People with a terrace or a small garden want an armchair that suits both a meal at the table and a rest afterwards, and that can be put away in a shed or hung on a wall. They need a folding bamboo armchair with a reclining back. The sitter must be able to change the back's angle without getting up or using tools. One person opens and folds the chair. It must stay open when it is picked up empty and moved, and must not tip when the sitter leans fully back.

It lives outdoors in sun and rain through the season and is stored dry in winter. It stands on paving, decking or grass, with or without a loose cushion. Hands rest on the arms while the back moves, so nothing under them may trap a finger.

The maker is a bamboo-furniture workshop that works mainly by hand, with jigs. It has no press tools, and cuts in the poles must suit stock saws, drills and cutters.

| Target | Limit |
|---|---|
| Yearly volume | 2,000 chairs |
| Sitter | 110 kg |
| Back positions | at least 4, from 18° or less to 30° or more from upright |
| Seat height at front edge, no cushion | 400 to 500 mm |
| Clear width between arms | at least 420 mm |
| Overall width | at most 620 mm |
| Depth over the feet, open | at most 860 mm |
| Folded size | at most 1,200 x 620 x 300 mm |
| Mass | at most 11 kg |
| Sideways push at the front end of an arm | 300 N |
| Hand force to free the back when nobody leans on it, each side | at most 30 N |
| Gaps beside moving parts under the arms | at most 7 mm or at least 18 mm |

## Design

**1. Loads first**

- The sitter weighs 110 kg, or 1,080 N. With the sitter on the front rung, each front foot carries about 440 N.
- For leaning back I take half the weight, 540 N, square to the back and 450 mm above its pivot.
- A 300 N side push at an arm's front end is levered up where the arm is held nearer its rear.

**2. A folding frame with four bars a side**

The obvious frame is an inverted V: front and rear legs hinged at the top, with the seat pinned to both. Three pinned bars are a rigid triangle, so it can't fold unless one pin slides. With the front pivot about 215 mm below the hinge and the seat pivots about 205 mm apart, the rear pin would need a slot more than 200 mm long in the rear leg. That slot would split a 40 mm pole where it is loaded.

I add a fourth bar instead. A 155 mm steel link joins the legs below their tops, so seat, front leg, link and rear leg move as one linkage. The front legs turn 113° on the seat. The link stays short of its dead point, so weight on the seat always opens the chair.

The opening stop is bamboo on bamboo. Each front leg's bevelled tip lands in an 8 mm deep step in the rear leg. Folded, the seat rails rest on the upper front stretcher, which sits 3.3 mm forward for this.

**3. Staying open when carried**

Weight closes the steps, but an empty chair has none. A hand-set hook would be forgotten. An acetal catch in each front leg's tip therefore snaps about 2.7 mm under a tooth on the rear leg. The lead-in is 15° and the holding flank 55°, so it also lets go when the front feet are pushed rearward.

**4. Locking the back from the seat**

Friction discs at the back pivot would have to hold 270 N x 0.45 m = 121 Nm a side. On a 15 mm mean radius with two faces at 0.3 friction, that needs over 13 kN of clamping, too much for a hand knob. A prop behind the back can't be reached from the seat.

The arms do the job instead. Each pivots on its stile 218 mm above the back pivot and carries a notched rack that drops over a pin on the rear leg. The force along an arm is 270 x 450 / 218 = 557 N, or about 615 N fully reclined, where the arm lies 25° off square to the back. Five notches at 17.5 mm pitch give about 15, 20, 25, 30 and 35°. Lifting both arms 8 mm at the pins frees the back, and sloped rear flanks let it be pulled upright without lifting.

The rack lies in a 10 mm groove under the arm. Beside it the groove's mouth is 6 mm, too narrow for a finger. The pawl plate that carries the pin reaches 55 mm ahead of it, so that its front edge stands upright into the groove, even with the arm lifted. A plate that only ran straight from leg to pin would have a sloping edge, and the corner between it and the arm would narrow to nothing and pinch a finger when the arm drops. Groove and rack are 30 mm longer to take the wider plate.

**5. Bamboo that can be slit and socketed**

Hollow cane would leave slits, half-depth sockets and screws with little to hold. I choose butt lengths of a solid species, *Thyrsostachys siamensis*.

- Legs and arms are 40 mm, rails and stiles 38 mm.
- A front leg sees 440 N x 436 mm x sin 32° = 102 Nm at its pivot, or 16 MPa.
- Seat rungs are 23.9 mm. A 540 N knee at mid-span gives 39 MPa over the 386 mm between rails.
- Back rungs are 20.9 mm.

Rung ends reach the pole's axis. They are glued with 0.1 mm of room and cross-pinned with 4 mm bamboo. The second seat rung has no pins, because the 8 mm tie rod of the rear seat pivot runs through it.

**6. Steel where the poles meet**

- **Links and seat plates:** 3 mm S235. Their main loads lie in the plane of the sheet.
- **Pawl plates:** 4 mm S355. The side push becomes 300 x 497 / 251 = 594 N at the pin, 50 mm out from the leg, which gives 185 MPa without counting the widened front. At 3 mm it would be 329 MPa, too near the 355 MPa yield.
- **Racks:** 4 mm S700MC, with an 8.3 mm strip under the slot that stops the lifted arm. The strip stands 2 mm below the arm. Flush with the arm and in S355 it would be 6.3 mm deep and yield at about 190 N of upward pull at one grip. As made it holds about 190 x (8.3 / 6.3)² x 700 / 355 = 650 N, more than half of sitter and chair, (1,080 + 97) / 2 = 589 N.
- **Brackets:** 4 mm S235, wrapped round the rear leg because the loaded seat pulls them forward.

**7. Making 2,000 a year**

- **Poles:** saw, skim, bore, mill and slit in V-blocks, then drill in jigs. Every slit opens to an end or a side, so a 125 mm saw can cut it.
- **Rungs and stretchers:** saw and skim; the pivot rung is also bored. There are two diameters, so two socket drills.
- **Top rung:** bend hot over a form, with straight ends.
- **Frames:** glue bare, drill pole and rung together for the pins, then varnish.
- **Arms:** burn in the mark against lifting an occupied chair, then varnish.
- **Flat steel:** laser cut, tumble and zinc plate. The racks are also tapped M5. Press dies would not pay at 4,000 of a kind.
- **Brackets:** laser cut, bend, drill, plate.
- **Pawl rivets:** cold head, plate, set.
- **Tie rod:** cut, thread M8 at both ends, plate.
- **Joint pins:** saw from bamboo rod.
- **Catches:** laser cut from 4 mm acetal sheet.
- **Bought:** M6 button-head screws, sleeve and lock nuts, M5 countersunk screws, wood screws, 6 x 28 stainless dowels, steel bushes, nylon washers.

**8. Assembly**

1. Glue and pin the four ladder frames.
2. Screw the brackets to the rear legs.
3. Set the rivets in the pawl plates, hang the racks on them, lower the arms over both and screw the racks in. Bolt the plates into the rear legs.
4. Fit the links to the rear legs. Bolt the catches into the front legs, then pin these to the links.
5. Fit blocks and seat plates to the seat, then the back to the seat plates.
6. Bring seat and back in from the rear and pass the tie rod through.
7. Bolt the front legs to the blocks and the arms to the stiles. Set the lock nuts and try every position.

**9. Check against the brief**

| Target | Verdict |
|---|---|
| 2,000 a year | met in method: the plates need no press dies; labour hours are to be tested |
| 110 kg | to be tested; the hand figures above are low for bamboo |
| Back positions | met: 5, from 15 to 35° |
| Seat height | met: 446 mm on the front rung, 457 mm at the rail ends |
| Between arms | met: 467 mm |
| Overall width | met: 554 mm over the bolt heads |
| Depth over feet | met: about 781 mm |
| Folded size | met: about 1,060 x 554 x 265 mm |
| Mass | to be weighed: about 9.9 kg by estimate, but bamboo 100 kg/m³ denser would add 1.1 kg and use up the margin, so heavy poles must be sorted out |
| Side push | to be tested; 185 MPa worked out in the pawl plate |
| Freeing the unloaded back | met: arm and rack weigh under 1 kg, so under 10 N; the back's own weight adds about 13 N x 0.3 = 4 N of friction |
| Gaps under the arms | met beside the rack: 6 mm. Not shown between rack and legs: about 19 mm, but play in the pawl plate's bolt holes can use up the 1 mm to spare, so the rear legs' tops must be cut lower, by a depth to be worked out. The pawl plate's upright front edge leaves no tapering corner under the arm, even with the arm lifted |
| No tipping | to be tested; with half the weight on the back, the centre of weight is about 160 mm ahead of the rear feet |
| Stays open when carried | to be tested; the catches may let go if a worn chair is turned upside down, which the steel latches below must cure |
| One person opens and folds it | to be tested, with one hand kept on the back |
| Sun and rain | not shown: an outdoor glue and varnish must be chosen, and joints tried after wetting and drying |
| Paving, decking, grass | to be tested; the feet are cut square and stand on their edges, so they must be bevelled to the ground |

Trade-offs I accept, except the first two. The second stays open; the first is a miss: it could let a sitter fall and must be cured before release:

- Only weight and the catches hold the steps shut. The chair must not be dragged forward over rough ground with someone in it. With the front feet blocked, I estimate that the tips leave their steps at a forward push of about 350 N. In place of the acetal catch, each tip needs a steel latch that snaps in by itself and opens only by hand; its load under a helper's full push has to be worked out, and a trial must show that one person can free both together with no finger between the closing legs.
- The arms are not for lifting an occupied chair. The strips under the racks' slots are sized for such a pull, but the hold of the rack screws in the bamboo is to be tested. Lifted arms also free the back, which can then drop to 35° under the sitter, so a mark burnt into each arm forbids such a lift. A mark can't prevent the drop: the racks need notches undercut to hold the pins while the back is loaded, at an angle to be worked out, or the buyer must be asked if the mark will do.
- Fully reclined, the back reaches about 230 mm behind the rear feet, so the chair needs room there.
- Near the folded position the leg tips can lift an arm that has dropped into a notch, so the user keeps a hand on the back.
- Folded, the chair must hang or lean.

The model doesn't have the steel latches yet: it still has the acetal catches. It also lacks the marks burnt into the arms, the lower tops of the rear legs and the bevelled feet, and the racks' notches aren't undercut.

design.py (build123d, millimetres) builds the pieces and their assembly, and ends with product, the parts list, where each made piece names the folder of its shop programs. Its other words: bodies: what moves as one, the first standing still; joins: how the copies of a body hold; joints: a tree, each at 0 in the pose drawn; after: joints that move first; holds_by: the pair that keeps a setting, or hand, or load; stops: copies that meet at the end of a range; loops: pins that close a linkage; followers: pushed along until they touch; order: each copy with the way it comes from, and how far; show: about six seconds of the product at work; stands: false if it is held, hung or bolted down; along: threaded on before the wire is fixed; seat: steadied by a rider; limbs: a latch, tab or flap that bends as part of its piece; carries: the load of its use; yearly: how many are made in a year; spec: the ratings, loads, sizes and flows of such a product.

FILE: design.py
"""Poles are built along z, with x across the chair; side is -1 for the left one and 1 for the right.
Steel plates are built flat, with y along the pole that carries them. Leans are toward the rear."""
from math import atan2, cos, degrees, dist, radians, sin, tan

from build123d import *


# Poles and rungs are butt lengths of a solid bamboo (Thyrsostachys siamensis); the pith is left out
LEG_D, POLE_D, SOCKET_D, BACK_SOCKET_D, GLUE = 40, 38, 24, 21, 0.1
RUNG_D, BACK_RUNG_D = SOCKET_D - GLUE, BACK_SOCKET_D - GLUE
LEG_X, POLE_X, EDGE = 255, 212, 1.5
NODE_WIDTH, NODE_RISE = 14, 1.2
STRETCHER_NODES, SEAT_RUNG_NODES, BACK_RUNG_NODES = (-110, 140), (-135, 25), (-145, 105)
PIN_D, PIN_LENGTH, PIN_IN, PIN_START = 4, 30, 8, 16  # joint pins, in holes drilled through the glued frame

# Fittings: M6 bolts and 5 mm wood screws; brackets, racks and pawl plates are thicker, for a side push on an arm
SHEET, PLATE, SPACER, WASHER, EYE_R, PLAY = 3, 4, 4, 1.6, 8, 0.4
BOLT_D, BOLT_HOLE, SPOT_D, SPOT, SLEEVE_HOLE, SLEEVE_DEPTH = 6, 6.5, 14, 1.5, 8.2, 11
SAW_D, TIGHT_SLIT, FREE_SLIT, PLATE_SLIT, CUTTER_R = 125, 3.2, 3.5, 4.2, 8
SCREW_D, SCREW_HOLE, SCREW_SINK, SCREW_PILOT, SCREW_DEPTH = 5, 5.5, 10, 3.5, 29
PAWL_D, SHANK_D, RIVET_TAIL = 8, 6, (9, 1.2)
RIVET_HOLE, RUN_HOLE = SHANK_D + 0.2, PAWL_D + PLAY

# Rear legs, from the floor
REAR_ENDS, REAR_NODES, REAR_STRETCHERS, HEAD_BOLTS = (0, 716), (177, 436), (72, 155), (666, 690)
FLANGE, FLANGE_Y = (418, 456), 19
FLANGE_SCREW, WEB_SCREWS, WEB_TOP, WEB_Y = sum(FLANGE) / 2, (462, 487, 512), 524, 11
FLAT, WEB_FLAT, FLANGE_FLAT = LEG_D / 2 - PLATE, (FLANGE[0] - 1, WEB_TOP + 1), (410, 464)  # seats of the bracket
HEAD_SAW, HEAD_CORNERS = ((-33, 688), (-33, 790)), ((35, 754), (-3, 700), (-3, 660), (12, 660))  # the pawl plate's slit, and its corners; the first makes its front edge upright in the open chair

# Front legs, from their pivot
PIVOT, FRONT_LEAN = (-54, 686), 3
FRONT_ENDS, FRONT_NODES, FRONT_STRETCHERS = (-436, 211), (-143,), (-375, -297)
TIP, TIP_BEVEL, HEEL, TIP_BOLT, TIP_SAW = 203, 21.6, 9, 168, ((33, 199), (33, 280))

# Links lie in slits of both legs and turn on dowel pins
LINK_END, LINK_IN, LINK_WIDTH, DOWEL_D, DOWEL_LENGTH, DOWEL_DEPTH = (6, 50), 9, 14, 6, 28, 28.5
FRONT_LINK_SAW, REAR_LINK_SAW = ((51, 50), (74, 7)), ((-54, 585), (-75, 648))

# Catches, from the middle of a tip's face: a sprung barb snaps under a tooth of the pawl plate
TOOTH, SNAP, LEAD_IN, RELEASE = (37, -12), 3, 15, 55
CATCH_ROOT, CATCH_ARM, CATCH_NOSE, CATCH_GAP = -3, 6, 4, 4.5

# Seat, from the front pivot
SEAT_LEAN, RAIL_ENDS, RAIL_NODES = 5, (-342, 116), (-140, 106)
SEAT_PITCH, SEAT_RUNGS, SEAT_BOLTS, SEAT_SAW = 42.5, 9, (-321, -286), ((-33, -308), (-33, -410))
REAR_PIVOT, ROD_D, ROD_END, ROD_THREAD, RUNG_BORE = -204, 8, 252, 13, 9  # a tie rod runs through the second rung
SEAT_RUNG_AT = [REAR_PIVOT + (k - 1) * SEAT_PITCH for k in range(SEAT_RUNGS)]
PINNED_RUNG_AT = [z for z in SEAT_RUNG_AT if z != REAR_PIVOT]
BLOCK_ENDS, BLOCK_SCREWS, BLOCK_HOLE, BLOCK_PILOT, BLOCK_DEPTH = (-106, 64), (-60, 35), 6, 4, 32
BLOCK_FLAT, BLOCK_BED = POLE_D / 2 - 1.5, (-112, 70)  # block and rail meet on flats, so that the block can't roll
BLOCK_Y = POLE_D - 2 * BLOCK_FLAT
BACK_PIVOT = (48, -330)

# Back, from its pivot
BACK_LEAN, STILE_ENDS, STILE_NODES, ARM_PIVOT = 11.6, (-22, 720), (330, 710), 218
BACK_FIRST, BACK_PITCH, BACK_RUNGS = 48, 70, 10
BACK_RUNG_AT = [BACK_FIRST + k * BACK_PITCH for k in range(BACK_RUNGS)]
STILE_SLIT, STILE_SAW, BUSH_D = 5, ((-33, -33), (-33, -90)), 10  # the bolt clamps a bush in the slit, on which the seat plate floats
BOW_END, BOW_R, BOW_ANGLE = 24, 200, 3  # the top rung is bent from cane without a node
BOW_MAIN_R = (POLE_X - BOW_END) / sin(radians(BOW_ANGLE)) - BOW_R

ARM_LEAN, ARM_ENDS, ARM_NODES = 11.8, (-30, 497), (165, 487)

# Racks, from the rear end of their slot; they lie in a groove under the arm that leaves no room for a finger
RACK_AT, RACK_X, RACK_END = (-9.5, 161), PLATE / 2 + PLAY, 10
RACK_EDGES = (-LEG_D / 2 - 2 - RACK_AT[0], 17)  # the strip under the slot stops the lifted arm, and stands 2 mm below the arm
NOTCH_FIRST, NOTCH_PITCH, NOTCHES, NOTCH_RISE, NOTCH_RAMP = 90, 17.5, 5, 8, 6
NOTCH_AT = [NOTCH_FIRST + k * NOTCH_PITCH for k in range(NOTCHES)]
RACK_TRAVEL = NOTCH_AT[-1] + 4
RACK_SCREWS, RACK_SINK, RACK_HEAD = ((-RACK_AT[0], -23), (-RACK_AT[0], RACK_TRAVEL + 44)), 1.5, 11.2  # the rack runs on beside the pawl plate's front
RACK_ENDS = (RACK_SCREWS[0][1] - RACK_END, RACK_SCREWS[-1][1] + RACK_END)
GROOVE_WIDTH, GROOVE_TOP, GROOVE_ENDS = 10, RACK_AT[0] + RACK_EDGES[1], [RACK_AT[1] + z for z in RACK_ENDS]
GROOVE_IN = RACK_X + PLATE - GROOVE_WIDTH / 2

# The frames of the folded chair
REAR = Location()
FRONT = Pos(0, *PIVOT) * Rot(-FRONT_LEAN, 0, 0)
BLOCK = Pos(0, *PIVOT) * Rot(-SEAT_LEAN, 0, 0)
SEAT = BLOCK * Pos(0, POLE_D, 0)
BACK = SEAT * Pos(0, *BACK_PIVOT) * Rot(SEAT_LEAN - BACK_LEAN, 0, 0)
ARM = BACK * Pos(0, 0, ARM_PIVOT) * Rot(BACK_LEAN - ARM_LEAN, 0, 0)
RACK_IN_ARM = Pos(0, *RACK_AT)
RACK = ARM * RACK_IN_ARM
TIP_FACE = Pos(0, 0, TIP) * Rot(-TIP_BEVEL, 0, 0)


def yz(frame, y=0, z=0):
    return tuple((frame * Pos(0, y, z)).position)[1:]


SEAT_PIVOT, PAWL_PIN, FOLDED_END = yz(SEAT, 0, REAR_PIVOT), yz(RACK), yz(FRONT, *LINK_END)
# The open chair: the seat has turned by SEAT_SWING, and each front leg's tip rests in a step of the rear leg
SEAT_SWING = 48
OPEN_SEAT = Pos(0, *SEAT_PIVOT) * Rot(SEAT_SWING - SEAT_LEAN, 0, 0)
OPEN_FRONT = Pos(0, *yz(OPEN_SEAT, -POLE_D, -REAR_PIVOT)) * Rot(TIP_BEVEL - 90, 0, 0)
OPEN, STEP, OPEN_END = SEAT_SWING + 90 - TIP_BEVEL - FRONT_LEAN, OPEN_FRONT * TIP_FACE, yz(OPEN_FRONT, *LINK_END)
# The link's pivot is as far from its end folded as open; the link stays short of its dead point, so a load on the seat always opens the chair.
LINK_PIVOT = (0, (dist(FOLDED_END, (0, 0)) ** 2 - dist(OPEN_END, (0, 0)) ** 2) / (2 * (FOLDED_END[1] - OPEN_END[1])))
LINK_LENGTH = dist(LINK_PIVOT, FOLDED_END)
LINK = Pos(0, *LINK_PIVOT) * Rot(degrees(atan2(-FOLDED_END[0], FOLDED_END[1] - LINK_PIVOT[1])), 0, 0)
# The upper front stretcher stands forward, so that the folded seat rails rest on it.
SKEW = radians(SEAT_LEAN - FRONT_LEAN)
STOP_OFFSET = ((POLE_D - RUNG_D) / 2 + FRONT_STRETCHERS[1] * sin(SKEW)) / cos(SKEW)
FRONT_SOCKETS = [(0, FRONT_STRETCHERS[0]), (STOP_OFFSET, FRONT_STRETCHERS[1])]
LEG_IN, LEG_SPOT = LEG_X - LEG_D / 2, LEG_X + LEG_D / 2 - SPOT
POLE_IN, POLE_OUT = POLE_X - POLE_D / 2, POLE_X + POLE_D / 2
SIDES, UP, DOWN = (-1, 1), (Align.CENTER, Align.CENTER, Align.MIN), (Align.CENTER, Align.CENTER, Align.MAX)


def facing(way, x, y=0, z=0):
    """A place whose z points across the chair, to the right if way is 1."""
    return Pos(x, y, z) * Rot(0, 90 * way, 0)


def behind(x, y, z, way=1):
    """A place whose z points to the rear, or to the front if way is -1."""
    return Pos(x, y, z) * Rot(-90 * way, 0, 0)


def drill(d, depth, places):
    with Locations(*places):
        Cylinder(d / 2, depth, align=DOWN, mode=Mode.SUBTRACT)


def outline(d, ends, nodes):
    """Half section of a cane as (radius, z) points; a pair of points is a node's crown and end."""
    r, (low, high) = d / 2, ends
    steps = [(r - EDGE, low), (r, low + EDGE)]
    for z in nodes:
        steps += [(r, z - NODE_WIDTH / 2), ((r + NODE_RISE, z), (r, z + NODE_WIDTH / 2))]
    return steps + [(r, high - EDGE), (r - EDGE, high)]


def cane(d, ends, nodes):
    with BuildPart() as part:
        with BuildSketch(Plane.XZ):
            with BuildLine():
                last = (0, ends[0])
                for step in [*outline(d, ends, nodes), (0, ends[1]), last]:
                    last = (ThreePointArc(last, *step) if isinstance(step[0], tuple) else Line(last, step)) @ 1
            make_face()
        revolve(axis=Axis.Z)
    return part.part


def sockets(side, spots, pinned, d=SOCKET_D):
    """Rung sockets half through the pole, and blind holes from the rear for their pins."""
    drill(d, LEG_D, [facing(-side, -side * LEG_D, y, z) for y, z in spots])
    drill(PIN_D, PIN_LENGTH + 10, [behind(-side * PIN_IN, PIN_START + 10, z) for z in pinned])


def bolt_holes(d, heights, side=0, sleeved=False):
    """Cross holes, spot-faced on the outer side and bored for a sleeve nut on the inner."""
    drill(BOLT_HOLE, 2 * d, [facing(1, d, 0, z) for z in heights])
    if side:
        drill(SPOT_D, 2 * SPOT, [facing(side, side * (d / 2 + SPOT), 0, z) for z in heights])
    if sleeved:
        drill(SLEEVE_HOLE, SLEEVE_DEPTH, [facing(-side, -side * d / 2, 0, z) for z in heights])


def slit(x, width, run):
    """The kerf of a slitting saw whose centre makes this run."""
    with BuildSketch(Plane.YZ.offset(x), mode=Mode.PRIVATE) as kerf:
        SlotCenterPoint((Vector(run[0]) + Vector(run[1])) / 2, run[1], SAW_D)
    extrude(kerf.sketch, width / 2, both=True, mode=Mode.SUBTRACT)


def patch(across, along):
    """What an end mill clears between two pairs of limits."""
    with BuildSketch() as shape:
        with Locations((sum(across) / 2, sum(along) / 2)):
            RectangleRounded(across[1] - across[0], along[1] - along[0], CUTTER_R)
    return shape.sketch


def rounded(corners, r):
    """The outline round circles of one radius."""
    with BuildSketch() as shape:
        Polygon(*corners, align=None)
        offset(amount=r)
    return shape.sketch


def holes(d, spots):
    with Locations(*spots):
        Circle(d / 2, mode=Mode.SUBTRACT)


def tip(frame, mode):
    """The profile of a front leg's tip, a face and a heel at 45 degrees to it; it also cuts the step that it rests in."""
    far = 700
    with BuildSketch(Plane(frame * Plane.YZ.location), mode=Mode.PRIVATE) as profile:
        Polygon((HEEL, 0), (-2 * LEG_D, 0), (-2 * LEG_D, -far), (HEEL + far, -far), align=None)
        fillet(profile.vertices().sort_by_distance((HEEL, 0))[0], CUTTER_R)
    extrude(profile.sketch, LEG_D, both=True, mode=mode)


def link_seat(side, spot, run):
    """The link's slit, and the blind hole from the inner side for its pin."""
    slit(-side * LINK_IN, FREE_SLIT, run)
    drill(DOWEL_D + GLUE, DOWEL_DEPTH, [facing(-side, -side * LEG_D / 2, *spot)])


def make_rear_leg(side):
    with BuildPart() as leg:
        add(cane(LEG_D, REAR_ENDS, REAR_NODES))
        sockets(side, [(0, z) for z in REAR_STRETCHERS], REAR_STRETCHERS)
        with BuildSketch(Plane.YZ.offset(-side * FLAT)):
            add(patch((-LEG_D, LEG_D), WEB_FLAT))
        extrude(amount=-side * LEG_D, mode=Mode.SUBTRACT)
        with BuildSketch(Plane.YZ):
            add(patch((FLANGE_Y, LEG_D), FLANGE_FLAT))
        extrude(amount=LEG_D, both=True, mode=Mode.SUBTRACT)
        tip(STEP, Mode.SUBTRACT)
        slit(0, PLATE_SLIT, HEAD_SAW)
        link_seat(side, LINK_PIVOT, REAR_LINK_SAW)
        bolt_holes(LEG_D, HEAD_BOLTS, side, sleeved=True)
        drill(SCREW_PILOT, PLATE + SCREW_DEPTH, bracket_screws(side))
    return leg.part


def make_front_leg(side):
    with BuildPart() as leg:
        add(cane(LEG_D, FRONT_ENDS, FRONT_NODES))
        tip(TIP_FACE, Mode.INTERSECT)
        sockets(side, FRONT_SOCKETS, FRONT_STRETCHERS)
        slit(0, PLATE_SLIT, TIP_SAW)
        link_seat(side, LINK_END, FRONT_LINK_SAW)
        bolt_holes(LEG_D, [0], side)
        bolt_holes(LEG_D, [TIP_BOLT], side, sleeved=True)
    return leg.part


def make_seat_rail(side):
    with BuildPart() as rail:
        add(cane(POLE_D, RAIL_ENDS, RAIL_NODES))
        sockets(side, [(0, z) for z in SEAT_RUNG_AT], PINNED_RUNG_AT)
        slit(0, TIGHT_SLIT, SEAT_SAW)
        bolt_holes(POLE_D, SEAT_BOLTS, side, sleeved=True)
        with BuildSketch(Plane.YZ):
            add(patch((-POLE_D, -BLOCK_FLAT), BLOCK_BED))
        extrude(amount=POLE_D, both=True, mode=Mode.SUBTRACT)
        drill(SLEEVE_HOLE, POLE_D, [facing(side, side * POLE_D / 2, 0, REAR_PIVOT)])
        drill(BLOCK_PILOT, BLOCK_DEPTH, [behind(0, -POLE_D / 2, z, -1) for z in BLOCK_SCREWS])
    return rail.part


def make_seat_block():
    with BuildPart() as block:
        add(cane(POLE_D, BLOCK_ENDS, ()))
        split(bisect_by=Plane.XZ.offset(-BLOCK_FLAT))
        drill(BOLT_HOLE, POLE_D, [facing(1, POLE_D / 2, -BLOCK_Y)])
        drill(BLOCK_HOLE, POLE_D, [behind(0, -POLE_D / 2, z, -1) for z in BLOCK_SCREWS])
    return block.part


def make_stile(side):
    with BuildPart() as stile:
        add(cane(POLE_D, STILE_ENDS, STILE_NODES))
        sockets(side, [(0, z) for z in BACK_RUNG_AT], BACK_RUNG_AT, BACK_SOCKET_D)
        slit(0, STILE_SLIT, STILE_SAW)
        bolt_holes(POLE_D, [0], side)
        bolt_holes(POLE_D, [ARM_PIVOT])
    return stile.part


def rack_screws(side):
    return [RACK_IN_ARM * facing(-side, -side * LEG_D / 2, *spot) for spot in RACK_SCREWS]


def make_arm(side):
    with BuildPart() as arm:
        add(cane(LEG_D, ARM_ENDS, ARM_NODES))
        with BuildSketch(Plane.XZ.offset(-GROOVE_TOP)):
            SlotCenterPoint((-side * GROOVE_IN, sum(GROOVE_ENDS) / 2), (-side * GROOVE_IN, GROOVE_ENDS[0]), GROOVE_WIDTH)
        extrude(amount=LEG_D, mode=Mode.SUBTRACT)
        with Locations(*rack_screws(side)):
            CounterSinkHole(SCREW_HOLE / 2, RACK_HEAD / 2 + RACK_SINK, LEG_D / 2, 90)
        bolt_holes(LEG_D, [0], side)
    return arm.part


def pin_holes(half):
    drill(PIN_D, 2 * RUNG_D, [behind(0, RUNG_D, way * (half - PIN_IN)) for way in SIDES])


def make_stretcher():
    with BuildPart() as stretcher:
        add(cane(RUNG_D, (-LEG_X, LEG_X), STRETCHER_NODES))
        pin_holes(LEG_X)
    return stretcher.part


def make_seat_rung():
    with BuildPart() as rung:
        add(cane(RUNG_D, (-POLE_X, POLE_X), SEAT_RUNG_NODES))
        pin_holes(POLE_X)
    return rung.part


def make_pivot_rung():
    with BuildPart() as rung:
        add(cane(RUNG_D, (-POLE_X, POLE_X), SEAT_RUNG_NODES))
        Hole(RUNG_BORE / 2)
    return rung.part


def make_back_rung():
    with BuildPart() as rung:
        add(cane(BACK_RUNG_D, (-POLE_X, POLE_X), BACK_RUNG_NODES))
        pin_holes(POLE_X)
    return rung.part


def make_top_rung():
    with BuildPart() as rung:
        with BuildLine(Plane.XZ):
            path = Line((0, -POLE_X), (0, BOW_END - POLE_X))
            for r, angle in ((BOW_R, BOW_ANGLE), (BOW_MAIN_R, -2 * BOW_ANGLE), (BOW_R, BOW_ANGLE)):
                path = JernArc(path @ 1, path % 1, r, angle)
            Line(path @ 1, (0, POLE_X))
        with BuildSketch(Plane.XY.offset(-POLE_X)):
            Circle(BACK_RUNG_D / 2)
        sweep()
        pin_holes(POLE_X)
    return rung.part


def make_joint_pin():
    with BuildPart() as pin:
        Cylinder((PIN_D - GLUE) / 2, PIN_LENGTH, align=DOWN)
    return pin.part


def make_tie_rod():
    """The seat's rear pivot; it ties the two brackets, and its ends are threaded M8."""
    with BuildPart() as rod:
        Cylinder(ROD_D / 2, 2 * ROD_END)
        chamfer(rod.edges().filter_by(GeomType.CIRCLE), 0.5)
    return rod.part


def make_link():
    with BuildPart() as link:
        with BuildSketch():
            SlotCenterPoint((0, LINK_LENGTH / 2), (0, 0), LINK_WIDTH)
            holes(DOWEL_D + PLAY, [(0, 0), (0, LINK_LENGTH)])
        extrude(amount=SHEET)
    return link.part


def flank(angle, rise):
    """A point of the tooth, so far below its crest on a flank of that slope."""
    return TOOTH[0] + rise / tan(radians(angle)), TOOTH[1] + rise


def make_pawl_plate():
    """Stands in the top of a rear leg; its rivet is the pawl that the rack drops over, and its tooth holds the catch."""
    tooth = [yz(STEP, *p) for p in ((HEEL, 1), flank(-LEAD_IN, SNAP + 1), TOOTH, flank(RELEASE, SNAP + 2))]
    with BuildPart() as plate:
        with BuildSketch() as shape:
            add(rounded([PAWL_PIN, *HEAD_CORNERS], EYE_R))
            Polygon(*tooth, (HEAD_CORNERS[-1][0], HEAD_CORNERS[-1][1] - EYE_R), align=None)
            fillet(shape.vertices().sort_by_distance(tooth[2])[0], 2)
            holes(BOLT_HOLE, [(0, z) for z in HEAD_BOLTS])
            holes(RIVET_HOLE, [PAWL_PIN])
        extrude(amount=PLATE)
    return plate.part


def make_catch():
    """Stands on the floor of the tip's slit; its tapered arm gives to let the barb over the tooth, both ways."""
    (heel, face), (peak, top) = [(y + PLAY, z) for y, z in (flank(RELEASE, -0.5), flank(RELEASE, SNAP))]
    back, body, nose = face - CATCH_ARM, face - CATCH_ARM - CATCH_GAP, peak + CATCH_NOSE + 1
    bolt, saw = yz(TIP_FACE.inverse(), 0, TIP_BOLT), yz(TIP_FACE.inverse(), *TIP_SAW[0])
    front, rear = [yz(TIP_FACE.inverse(), way * (LEG_D / 2 - 2), 0) for way in SIDES]
    with BuildPart() as catch:
        with BuildSketch() as shape:
            Polygon((nose, face - CATCH_NOSE), (nose, face), (peak + 1, top), (peak, top), (heel, face), (CATCH_ROOT - 11, face), front, rear,
                    (bolt[0] + 15, body), (CATCH_ROOT, body), (CATCH_ROOT, back), align=None)
            fillet(shape.vertices().filter_by(lambda v: abs(v.X - CATCH_ROOT) < 0.1 or v.X > peak + 2), 2)
            with Locations(saw):
                Circle(SAW_D / 2, mode=Mode.INTERSECT)
            holes(BOLT_D + 0.2, [bolt])
        extrude(amount=PLATE)
    return catch.part


def make_seat_plate():
    with BuildPart() as plate:
        with BuildSketch():
            add(rounded([(0, BACK_PIVOT[1]), BACK_PIVOT, (0, SEAT_BOLTS[1])], EYE_R + 3))
            holes(BOLT_HOLE, [(0, z) for z in SEAT_BOLTS])
            holes(BUSH_D + PLAY, [BACK_PIVOT])
        extrude(amount=SHEET)
    return plate.part


def make_rack():
    """A closed slot with five notches: square flanks hold the back, ramps let it be pulled upright."""
    with BuildPart() as rack:
        with BuildSketch():
            add(patch(RACK_EDGES, RACK_ENDS))
            SlotCenterPoint((0, RACK_TRAVEL / 2), (0, 0), RUN_HOLE, mode=Mode.SUBTRACT)
            notch = rounded([(0, -NOTCH_RAMP), (NOTCH_RISE, 0), (0, 0)], RUN_HOLE / 2)
            with Locations(*[(0, z) for z in NOTCH_AT]):
                add(notch, mode=Mode.SUBTRACT)
            holes(SCREW_D, RACK_SCREWS)  # tapped M5
        extrude(amount=PLATE)
    return rack.part

def bracket_web():
    bend, (y, z) = FLANGE_Y - PLATE, SEAT_PIVOT
    with BuildSketch() as web:
        Polygon((bend, FLANGE[0]), (bend, FLANGE[1]), (WEB_Y, FLANGE[1]), (WEB_Y, WEB_TOP), (-WEB_Y, WEB_TOP),
                (y - 12, z + 12), (y - 12, z - 12), (-WEB_Y, FLANGE[0]), align=None)
        fillet(web.vertices().filter_by(lambda v: v.X < 0 or v.Y == WEB_TOP), EYE_R)
        fillet(web.vertices().sort_by_distance((WEB_Y, FLANGE[1]))[0], 2)
        holes(ROD_D + PLAY, [SEAT_PIVOT])
    return web.sketch


def bracket_screws(side):
    return [facing(-side, -side * LEG_D / 2, 0, z) for z in WEB_SCREWS] + [behind(0, FLANGE_Y + PLATE, FLANGE_SCREW)]

def make_bracket(side):
    inner, outer, rear = -side * FLAT, -side * LEG_D / 2, FLANGE_Y + PLATE
    with BuildPart() as bracket:
        extrude(Plane.YZ.offset(inner) * bracket_web(), PLATE, dir=(-side, 0, 0))
        with BuildSketch(Plane.XY.offset(FLANGE[0])) as angle:
            Polygon((inner, 0), (inner, FLANGE_Y), (-outer, FLANGE_Y), (-outer, rear), (outer, rear), (outer, 0), align=None)
            fillet(angle.vertices().sort_by_distance((inner, FLANGE_Y))[0], PLATE)
            fillet(angle.vertices().sort_by_distance((outer, rear))[0], 2 * PLATE)
        extrude(amount=FLANGE[1] - FLANGE[0], dir=(0, 0, 1))
        with Locations(*bracket_screws(side)):
            CounterSinkHole(SCREW_HOLE / 2, SCREW_SINK / 2, PLATE, 90)
    return bracket.part


def make_pawl_rivet(tail=RIVET_TAIL):
    """Is set in the pawl plate; its head runs in the rack, and the groove's walls keep it there."""
    with BuildPart() as rivet:
        z = PLATE
        for d, length in ((PAWL_D, PLATE), (SHANK_D, PLATE), tail):
            with Locations((0, 0, z)):
                Cylinder(d / 2, length, align=DOWN)
            z -= length
        chamfer(rivet.edges().sort_by(Axis.Z)[-1], 0.3)
    return rivet.part


def make_fastener(d, length, head_d, head_h, bore=0):
    """A bought screw or sleeve nut with a domed, cross-recessed head."""
    with BuildPart() as screw:
        Cylinder(head_d / 2, head_h, align=UP)
        fillet(screw.edges().sort_by(Axis.Z)[-1], 0.8 * head_h)
        Cylinder(d / 2, length, align=DOWN)
        with BuildSketch(Plane.XY.offset(head_h)):
            Rectangle(head_d / 2, head_d / 9)
            Rectangle(head_d / 9, head_d / 2)
        extrude(amount=-0.6 * head_h, mode=Mode.SUBTRACT)
        if bore:
            drill(bore, length, [Location()])
    return screw.part


def make_bolt(length):
    """ISO 7380-2 M6: a button head with a flange and a 4 mm socket."""
    with BuildPart() as bolt:
        Cylinder(5, 3.3, align=UP)
        fillet(bolt.edges().sort_by(Axis.Z)[-1], 2)
        Cylinder(6.8, 1.2, align=UP)
        Cylinder(BOLT_D / 2, length, align=DOWN)
        with BuildSketch(Plane.XY.offset(3.3)):
            RegularPolygon(2, 6, major_radius=False)
        extrude(amount=-2.1, mode=Mode.SUBTRACT)
    return bolt.part


def make_countersunk_screw(length, head_d):
    with BuildPart() as screw:
        Cylinder(SCREW_D / 2, length, align=DOWN)
        Cone(SCREW_D / 2, head_d / 2, (head_d - SCREW_D) / 2, align=DOWN)
    return screw.part


def make_link_pin():
    with BuildPart() as pin:
        Cylinder(DOWEL_D / 2, DOWEL_LENGTH, align=UP)
        chamfer(pin.edges().filter_by(GeomType.CIRCLE), 0.6)
    return pin.part


def make_lock_nut(d, flats, hexagon, height):
    with BuildPart() as nut:
        with BuildSketch():
            RegularPolygon(flats / 2, 6, major_radius=False)
        extrude(amount=hexagon)
        Cylinder(0.47 * flats, height, align=UP)
        fillet(nut.edges().sort_by(Axis.Z)[-1], 1)
        Hole(d / 2)
    return nut.part


def make_washer(bore, thickness, d=16):
    with BuildPart() as washer:
        Cylinder(d / 2, thickness, align=UP)
        Hole(bore / 2)
    return washer.part


def plates(frame, x, thickness=SHEET):
    """Places on both sides, left first, for a plate whose middle plane lies at x."""
    return [frame * Plane.YZ.offset(s * x - thickness / 2).location for s in SIDES]


def pair(frame, x, y=0, z=0, way=1):
    """Places on both sides, left first; z points outward, or inward if way is -1."""
    return [frame * facing(s * way, s * x, y, z) for s in SIDES]


def pins(frame, x, heights):
    return [frame * behind(s * (x - PIN_IN), PIN_START, z) for z in heights for s in SIDES]


if __name__ == "__main__":
    stretcher, seat_rung, back_rung, pin, block = make_stretcher(), make_seat_rung(), make_back_rung(), make_joint_pin(), make_seat_block()
    pawl_rivet, link_pin, bush = make_pawl_rivet(), make_link_pin(), make_washer(6.2, STILE_SLIT, BUSH_D)
    nut, rod_nut = make_lock_nut(BOLT_D, 10, 5.2, 7), make_lock_nut(ROD_D, 13, 6.8, 9.2)
    spacer, washer, wide_spacer, wide_washer = (make_washer(bore, thickness) for bore in (6.4, 8.4) for thickness in (SPACER, WASHER))
    pivot_bolt, back_bolt, plate_bolt = (make_bolt(length) for length in (90, 50, 35))
    sleeve_nut, block_screw = make_fastener(8, 10, 12, 2.5, bore=BOLT_D), make_fastener(5.5, 65, 11, 4)
    bracket_screw, rack_screw = make_countersunk_screw(30, SCREW_SINK), make_countersunk_screw(16, RACK_HEAD)
    assembly = Compound(children=[
        Pos(-LEG_X, 0, 0) * make_rear_leg(-1),  # Left rear leg
        Pos(LEG_X, 0, 0) * make_rear_leg(1),  # Right rear leg
        FRONT * Pos(-LEG_X, 0, 0) * make_front_leg(-1),  # Left front leg
        FRONT * Pos(LEG_X, 0, 0) * make_front_leg(1),  # Right front leg
        SEAT * Pos(-POLE_X, 0, 0) * make_seat_rail(-1),  # Left seat rail
        SEAT * Pos(POLE_X, 0, 0) * make_seat_rail(1),  # Right seat rail
        BACK * Pos(-POLE_X, 0, 0) * make_stile(-1),  # Left stile
        BACK * Pos(POLE_X, 0, 0) * make_stile(1),  # Right stile
        ARM * Pos(-LEG_X, 0, 0) * make_arm(-1),  # Left arm
        ARM * Pos(LEG_X, 0, 0) * make_arm(1),  # Right arm
        *[BLOCK * Pos(s * POLE_X, BLOCK_Y, 0) * block for s in SIDES],  # Seat block
        *[facing((-1) ** k, 0, 0, z) * stretcher for k, z in enumerate(REAR_STRETCHERS)],  # Stretcher
        *[FRONT * facing((-1) ** k, 0, y, z) * stretcher for k, (y, z) in enumerate(FRONT_SOCKETS)],  # Stretcher
        *[SEAT * facing((-1) ** k, 0, 0, z) * seat_rung for k, z in enumerate(PINNED_RUNG_AT)],  # Seat rung
        SEAT * facing(1, 0, 0, REAR_PIVOT) * make_pivot_rung(),  # Pivot rung
        *[BACK * facing((-1) ** k, 0, 0, z) * back_rung for k, z in enumerate(BACK_RUNG_AT[:-1])],  # Back rung
        BACK * facing(1, 0, 0, BACK_RUNG_AT[-1]) * make_top_rung(),  # Top rung
        *[p * pin for p in pins(REAR, LEG_X, REAR_STRETCHERS) + pins(FRONT, LEG_X, FRONT_STRETCHERS)],  # Joint pin
        *[p * pin for p in pins(SEAT, POLE_X, PINNED_RUNG_AT) + pins(BACK, POLE_X, BACK_RUNG_AT)],  # Joint pin
        Pos(-LEG_X, 0, 0) * make_bracket(-1),  # Left bracket
        Pos(LEG_X, 0, 0) * make_bracket(1),  # Right bracket
        facing(1, 0, *SEAT_PIVOT) * make_tie_rod(),  # Tie rod
        *[p * make_pawl_plate() for p in plates(REAR, LEG_X, PLATE)],  # Pawl plate
        *[p * make_catch() for p in plates(FRONT * TIP_FACE, LEG_X, PLATE)],  # Catch
        *[p * make_link() for p in plates(LINK, LEG_X - LINK_IN)],  # Link
        *[p * make_seat_plate() for p in plates(SEAT, POLE_X)],  # Seat plate
        *[p * make_rack() for p in plates(RACK, LEG_X - RACK_X - PLATE / 2, PLATE)],  # Rack
        *[p * pawl_rivet for p in pair(REAR, LEG_X - PLATE / 2, *PAWL_PIN, -1)],  # Pawl rivet
        *[p * link_pin for spot in (LINK_PIVOT, FOLDED_END) for p in pair(REAR, LEG_IN + DOWEL_DEPTH, *spot, -1)],  # Link pin
        *[p * wide_washer for p in pair(REAR, LEG_IN + PLATE, *SEAT_PIVOT)],  # Wide washer
        *[p * wide_washer for p in pair(SEAT, POLE_IN, 0, SEAT_BOLTS[1], -1)],  # Wide washer
        *[p * pivot_bolt for p in pair(FRONT, LEG_SPOT) + pair(ARM, LEG_SPOT)],  # Pivot bolt
        *[p * back_bolt for p in pair(BACK, POLE_OUT - SPOT)],  # Back bolt
        *[p * bush for p in pair(BACK, POLE_X - STILE_SLIT / 2)],  # Bush
        *[p * spacer for p in pair(FRONT, POLE_OUT) + pair(ARM, POLE_OUT)],  # Spacer
        *[p * wide_spacer for p in pair(SEAT, POLE_OUT, 0, REAR_PIVOT)],  # Wide spacer
        *[p * washer for frame in (FRONT, ARM, BACK) for p in pair(frame, POLE_IN, way=-1)],  # Washer
        *[p * nut for frame in (FRONT, ARM, BACK) for p in pair(frame, POLE_IN - WASHER, way=-1)],  # Lock nut
        *[p * plate_bolt for z in HEAD_BOLTS for p in pair(REAR, LEG_SPOT, 0, z)],  # Plate bolt
        *[p * plate_bolt for z in SEAT_BOLTS for p in pair(SEAT, POLE_OUT - SPOT, 0, z)],  # Plate bolt
        *[p * plate_bolt for p in pair(FRONT, LEG_SPOT, 0, TIP_BOLT)],  # Plate bolt
        *[p * sleeve_nut for z in HEAD_BOLTS for p in pair(REAR, LEG_IN, 0, z, -1)],  # Sleeve nut
        *[p * sleeve_nut for z, under in zip(SEAT_BOLTS, (0, WASHER)) for p in pair(SEAT, POLE_IN - under, 0, z, -1)],  # Sleeve nut
        *[p * sleeve_nut for p in pair(FRONT, LEG_IN, 0, TIP_BOLT, -1)],  # Sleeve nut
        *[Pos(s * LEG_X, 0, 0) * p * bracket_screw for s in SIDES for p in bracket_screws(s)],  # Bracket screw
        *[ARM * Pos(s * LEG_X, 0, 0) * p * Pos(0, 0, -RACK_SINK) * rack_screw for s in SIDES for p in rack_screws(s)],  # Rack screw
        *[BLOCK * behind(s * POLE_X, BLOCK_Y - POLE_D / 2, z, -1) * block_screw for z in BLOCK_SCREWS for s in SIDES],  # Block screw
        *[p * rod_nut for p in pair(REAR, LEG_IN + PLATE + WASHER, *SEAT_PIVOT)],  # Rod nut
    ])


def copies(pieces, *numbers):
    return [f"{piece}-{n}" for piece in pieces.split(", ") for n in numbers]


def both(piece):
    return [f"Left {piece}-1", f"Right {piece}-1"]


def way_in(frame, y, z):
    return list((frame * Pos(0, y, z)).position - frame.position)


def put(names, way, travel):
    return {"put": names, "from": list(way), "travel": travel}


def across(names, travel, way=1):
    """Left and right copies in turn come in from outside, or from between the sides if way is -1."""
    return [put(names[k::2], (s * way, 0, 0), travel) for k, s in enumerate(SIDES)]


def ladder(poles, rungs, joint_pins, frame):
    return [{"put": poles[:1]}, put(rungs, (1, 0, 0), 25), put(poles[1:], (1, 0, 0), 25), put(joint_pins, way_in(frame, 1, 0), 35)]


def arm_group(n, hand, s):
    """The arm goes over its rack and the riveted pawl plate, and is screwed to the rack; the plate then goes into the rear leg."""
    steps = [{"put": [f"Pawl plate-{n}"]}, put([f"Pawl rivet-{n}"], (-s, 0, 0), 15), put([f"Rack-{n}"], (-s, 0, 0), 10),
             put([f"{hand} arm-1"], way_in(ARM, 1, 0), 70), put(copies("Rack screw", 2 * n - 1, 2 * n), (-s, 0, 0), 25)]
    return [{"group": f"{hand} arm", "steps": steps}, put([f"@{hand} arm"], (0, 0, 1), 90)]


def hinge(name, on, moves, spot, **more):
    return {"name": name, "type": "hinge", "on": on, "moves": moves, "at": [0, *spot], "axis": [1, 0, 0], **more}


def made(names, material, finish, **more):
    return {n: {"folder": n.lower().replace(" ", "_"), "material": material, "finish": finish, **more} for n in names}


def threaded(name, d, pitch, length, male=True, plain=0):
    thread = {"male": male, "d": d, "pitch": pitch, "from": [0, 0, -plain], "to": [0, 0, -length]}
    return {"bought": name, "material": "steel", "finish": PLATED, "threads": [thread]}


PLATED = "brass"  # all steel is zinc plated and passivated yellow, which looks like brass
NYLON = {"material": "PA6", "finish": "white plastic"}
REAR_FRAME = both("rear leg"), copies("Stretcher", 1, 2), copies("Joint pin", *range(1, 5))
FRONT_FRAME = both("front leg"), copies("Stretcher", 3, 4), copies("Joint pin", *range(5, 9))
SEAT_FRAME = both("seat rail"), copies("Seat rung", *range(1, SEAT_RUNGS)) + ["Pivot rung-1"], copies("Joint pin", *range(9, 25))
BACK_FRAME = both("stile"), copies("Back rung", *range(1, BACK_RUNGS)) + ["Top rung-1"], copies("Joint pin", *range(25, 45))
LADDERS, PIVOT_SET = (REAR_FRAME, FRONT_FRAME, SEAT_FRAME, BACK_FRAME), "Pivot bolt, Spacer, Washer, Lock nut"

product = {
    "name": "Folding reclining bamboo armchair",
    "yearly": 2000,
    "pieces": {
        **made([f"{hand} {pole}" for pole in ("rear leg", "front leg", "seat rail", "stile", "arm") for hand in ("Left", "Right")], "bamboo", "bamboo"),
        **made(["Seat block", "Stretcher", "Seat rung", "Pivot rung", "Back rung", "Top rung", "Joint pin"], "bamboo", "bamboo"),
        **made(["Left bracket", "Right bracket", "Link", "Seat plate", "Tie rod"], "mild steel S235", PLATED),
        **made(["Pawl plate"], "structural steel S355", PLATED),
        **made(["Rack"], "high-strength steel S700MC", PLATED),
        **made(["Pawl rivet"], "cold-heading steel C10C", PLATED, set=True),
        **made(["Catch"], "acetal (POM)", "black plastic"),
        "Pivot bolt": threaded("flanged button head screw M6x90, thread 24 long, class 10.9", 6, 1, 90, plain=66),
        "Back bolt": threaded("flanged button head screw M6x50, thread 24 long, class 10.9", 6, 1, 50, plain=26),
        "Plate bolt": threaded("flanged button head screw M6x35, class 10.9, with locking patch", 6, 1, 35),
        "Sleeve nut": threaded("sleeve nut M6x10", 6, 1, 10, male=False),
        "Lock nut": {"bought": "ISO7040 M6", "material": "steel", "finish": PLATED},
        "Rod nut": {"bought": "ISO7040 M8", "material": "steel", "finish": PLATED},
        "Bracket screw": {"bought": "WOOD 5x30", "material": "steel", "finish": PLATED},
        "Rack screw": {"bought": "ISO10642 M5x16", "material": "steel", "finish": PLATED},
        "Link pin": {"bought": "ISO2338 6x28", "material": "stainless steel 304", "finish": "stainless steel"},
        "Bush": {"bought": "steel spacer bush 6.2x10x5", "material": "steel", "finish": PLATED},
        "Block screw": threaded("pan head wood screw 5.5x65", 5.5, -2.4, 65),
        "Spacer": {"bought": "nylon spacer washer 6.4x16x4", **NYLON},
        "Washer": {"bought": "nylon washer 6.4x16x1.6", **NYLON},
        "Wide spacer": {"bought": "nylon spacer washer 8.4x16x4", **NYLON},
        "Wide washer": {"bought": "NYLON M8", **NYLON},
    },
    "bodies": {
        "back": sum(BACK_FRAME, copies("Back bolt, Bush", 1, 2) + copies("Washer, Lock nut", 5, 6)),
        "seat": sum(SEAT_FRAME, copies("Seat block, Seat plate", 1, 2) + copies("Block screw", 1, 2, 3, 4)
                    + copies("Plate bolt, Sleeve nut", 5, 6, 7, 8) + copies("Wide washer", 3, 4)),
        "rear legs": sum(REAR_FRAME, both("bracket") + ["Tie rod-1"] + copies("Bracket screw", *range(1, 9)) + copies("Plate bolt, Sleeve nut", 1, 2, 3, 4)
                         + copies("Pawl plate, Pawl rivet, Link pin, Wide spacer, Wide washer, Rod nut", 1, 2)),
        "front legs": sum(FRONT_FRAME, copies("Plate bolt, Sleeve nut", 9, 10) + copies("Link pin", 3, 4) + copies(f"Catch, {PIVOT_SET}", 1, 2)),
        "left arm": ["Left arm-1", "Rack-1", *copies("Rack screw", 1, 2), *copies(PIVOT_SET, 3)],
        "right arm": ["Right arm-1", "Rack-2", *copies("Rack screw", 3, 4), *copies(PIVOT_SET, 4)],
        "left link": ["Link-1"],
        "right link": ["Link-2"],
    },
    "joins": [
        *[[rung, pole, "glue"] for poles, rungs, _ in LADDERS for rung in rungs for pole in poles],
        *[[joint_pin, poles[k % 2], "glue"] for poles, _, joint_pins in LADDERS for k, joint_pin in enumerate(joint_pins)],
        *[[*two, "glue"] for two in zip(copies("Link pin", 1, 2, 3, 4), both("rear leg") + both("front leg"))],  # epoxy
        *[[f"Pawl rivet-{n}", f"Pawl plate-{n}", "stake"] for n in (1, 2)],
    ],
    "joints": [
        hinge("seat", "back", "seat", yz(BACK)),
        hinge("unfold", "seat", "front legs", PIVOT, axis=[-1, 0, 0], range=[0, OPEN], after={"recline.slide": 3}, lifted=True,
              holds_by=["Catch-1", "Pawl plate-1"]),
        hinge("left arm", "back", "left arm", yz(ARM)),
        hinge("right arm", "back", "right arm", yz(ARM)),
        {"name": "recline", "type": "turn-slide", "on": "left arm", "moves": "rear legs", "at": [RACK_X - LEG_X, *PAWL_PIN],
         "axis": way_in(RACK, 0, 1), "about": [1, 0, 0], "range": [0, RACK_TRAVEL], "after": {"unfold": 0}, "holds_by": ["Rack-1", "Pawl rivet-1"]},
        hinge("left link", "rear legs", "left link", LINK_PIVOT),
        hinge("right link", "rear legs", "right link", LINK_PIVOT),
    ],
    "loops": [
        {"between": ["seat", "rear legs"], "at": [0, *SEAT_PIVOT], "axis": [1, 0, 0]},
        {"between": ["left link", "front legs"], "at": [LINK_IN - LEG_X, *FOLDED_END], "axis": [1, 0, 0]},
        {"between": ["right link", "front legs"], "at": [LEG_X - LINK_IN, *FOLDED_END], "axis": [1, 0, 0]},
        {"between": ["right arm", "rear legs"], "type": "slot", "at": [LEG_X - RACK_X, *PAWL_PIN], "axis": [1, 0, 0], "along": way_in(RACK, 0, 1)},
    ],
    "limbs": [{"name": f"catch {n}", "of": f"Catch-{n}", "box": [[CATCH_ROOT + 2, TOOTH[1] - CATCH_ARM - 2, -1], [TOOTH[0] + 12, 0, PLATE + 1]],
               "at": [s * LEG_X, *yz(FRONT * TIP_FACE, CATCH_ROOT + 2, TOOTH[1] - CATCH_ARM / 2)], "axis": [-1, 0, 0], "range": [0, 4.2]} for n, s in enumerate(SIDES, 1)],
    "followers": [{"joint": f"catch {n}", "between": [f"catch {n}", f"Pawl plate-{n}"], "toward": -1} for n in (1, 2)],
    "stops": [
        {"joint": "unfold", "at": 0, "between": ["Stretcher-4", "Left seat rail-1"]},
        {"joint": "unfold", "at": OPEN, "between": ["Left front leg-1", "Left rear leg-1"]},
        {"joint": "recline.slide", "at": RACK_TRAVEL, "between": ["Rack-1", "Pawl rivet-1"]},
    ],
    "order": [
        *ladder(*REAR_FRAME, REAR), *across(both("bracket"), 10, -1),
        put(copies("Bracket screw", 4, 8), (0, 1, 0), 35), *across(copies("Bracket screw", 1, 5, 2, 6, 3, 7), 35, -1),
        *arm_group(1, "Left", -1), *arm_group(2, "Right", 1),
        *across(copies("Sleeve nut", 1, 2, 3, 4), 15, -1), *across(copies("Plate bolt", 1, 2, 3, 4), 40),
        put(copies("Link", 1, 2), (0, -1, 0), 40), *across(copies("Link pin", 1, 2), 35, -1),
        {"group": "front legs", "steps": [
            *ladder(*FRONT_FRAME, FRONT), put(copies("Catch", 1, 2), way_in(FRONT, 0, 1), 80),
            *across(copies("Sleeve nut", 9, 10), 15, -1), *across(copies("Plate bolt", 9, 10), 40)]},
        put(["@front legs"], (0, -1, 0), 80), *across(copies("Link pin", 3, 4), 35, -1),
        {"group": "back", "steps": ladder(*BACK_FRAME, BACK)},
        {"group": "seat", "steps": [
            *ladder(*SEAT_FRAME, SEAT),
            put(copies("Seat block", 1, 2), way_in(SEAT, -1, 0), 20), put(copies("Block screw", 1, 2, 3, 4), way_in(SEAT, -1, 0), 75),
            put(copies("Seat plate", 1, 2), way_in(SEAT, 0, -1), 80), *across(copies("Wide washer", 3, 4), 10, -1),
            *across(copies("Sleeve nut", 5, 6, 7, 8), 15, -1), *across(copies("Plate bolt", 5, 6, 7, 8), 40), *across(copies("Bush", 1, 2), 10),
            put(["@back"], way_in(BACK, 0, 1), 60), *across(copies("Back bolt", 1, 2), 55),
            *across(copies("Washer", 5, 6), 20, -1), *across(copies("Lock nut", 5, 6), 20, -1)]},
        put(["@seat"], (0, 1, 0), 250), put(copies("Wide spacer", 1, 2), (0, -1, 0), 70), put(["Tie rod-1"], (1, 0, 0), 540),
        *across(copies("Wide washer", 1, 2), 40), *across(copies("Rod nut", 1, 2), 40),
        put(copies("Spacer", 1, 2), (0, -1, 0), 40), put(copies("Spacer", 3, 4), (0, 1, 0), 40),
        *across(copies("Pivot bolt", 1, 2, 3, 4), 95),
        *[{"put": [copy], "path": [[x, 0, 0], [0, y, 0]]} for piece in ("Washer", "Lock nut")
          for copy, x, y in zip(copies(piece, 1, 2, 3, 4), (15, -15, 15, -15), (-100, -100, 150, 150))],
    ],
    "show": [{"move": {"unfold": OPEN, "recline.slide": notch}, "seconds": seconds} for notch, seconds in ((NOTCH_FIRST, 3.5), (NOTCH_AT[-1], 1.5), (NOTCH_FIRST, 1.5))],
    "carries": [{"on": copies("Seat rung", 2, 3, 4, 5, 6), "newtons": 1080}],
    "stands": False,  # folded, it is held or leant; open, it stands on its four feet
    "spec": {"size": [550, None, 1060], "grams": 9900},
}
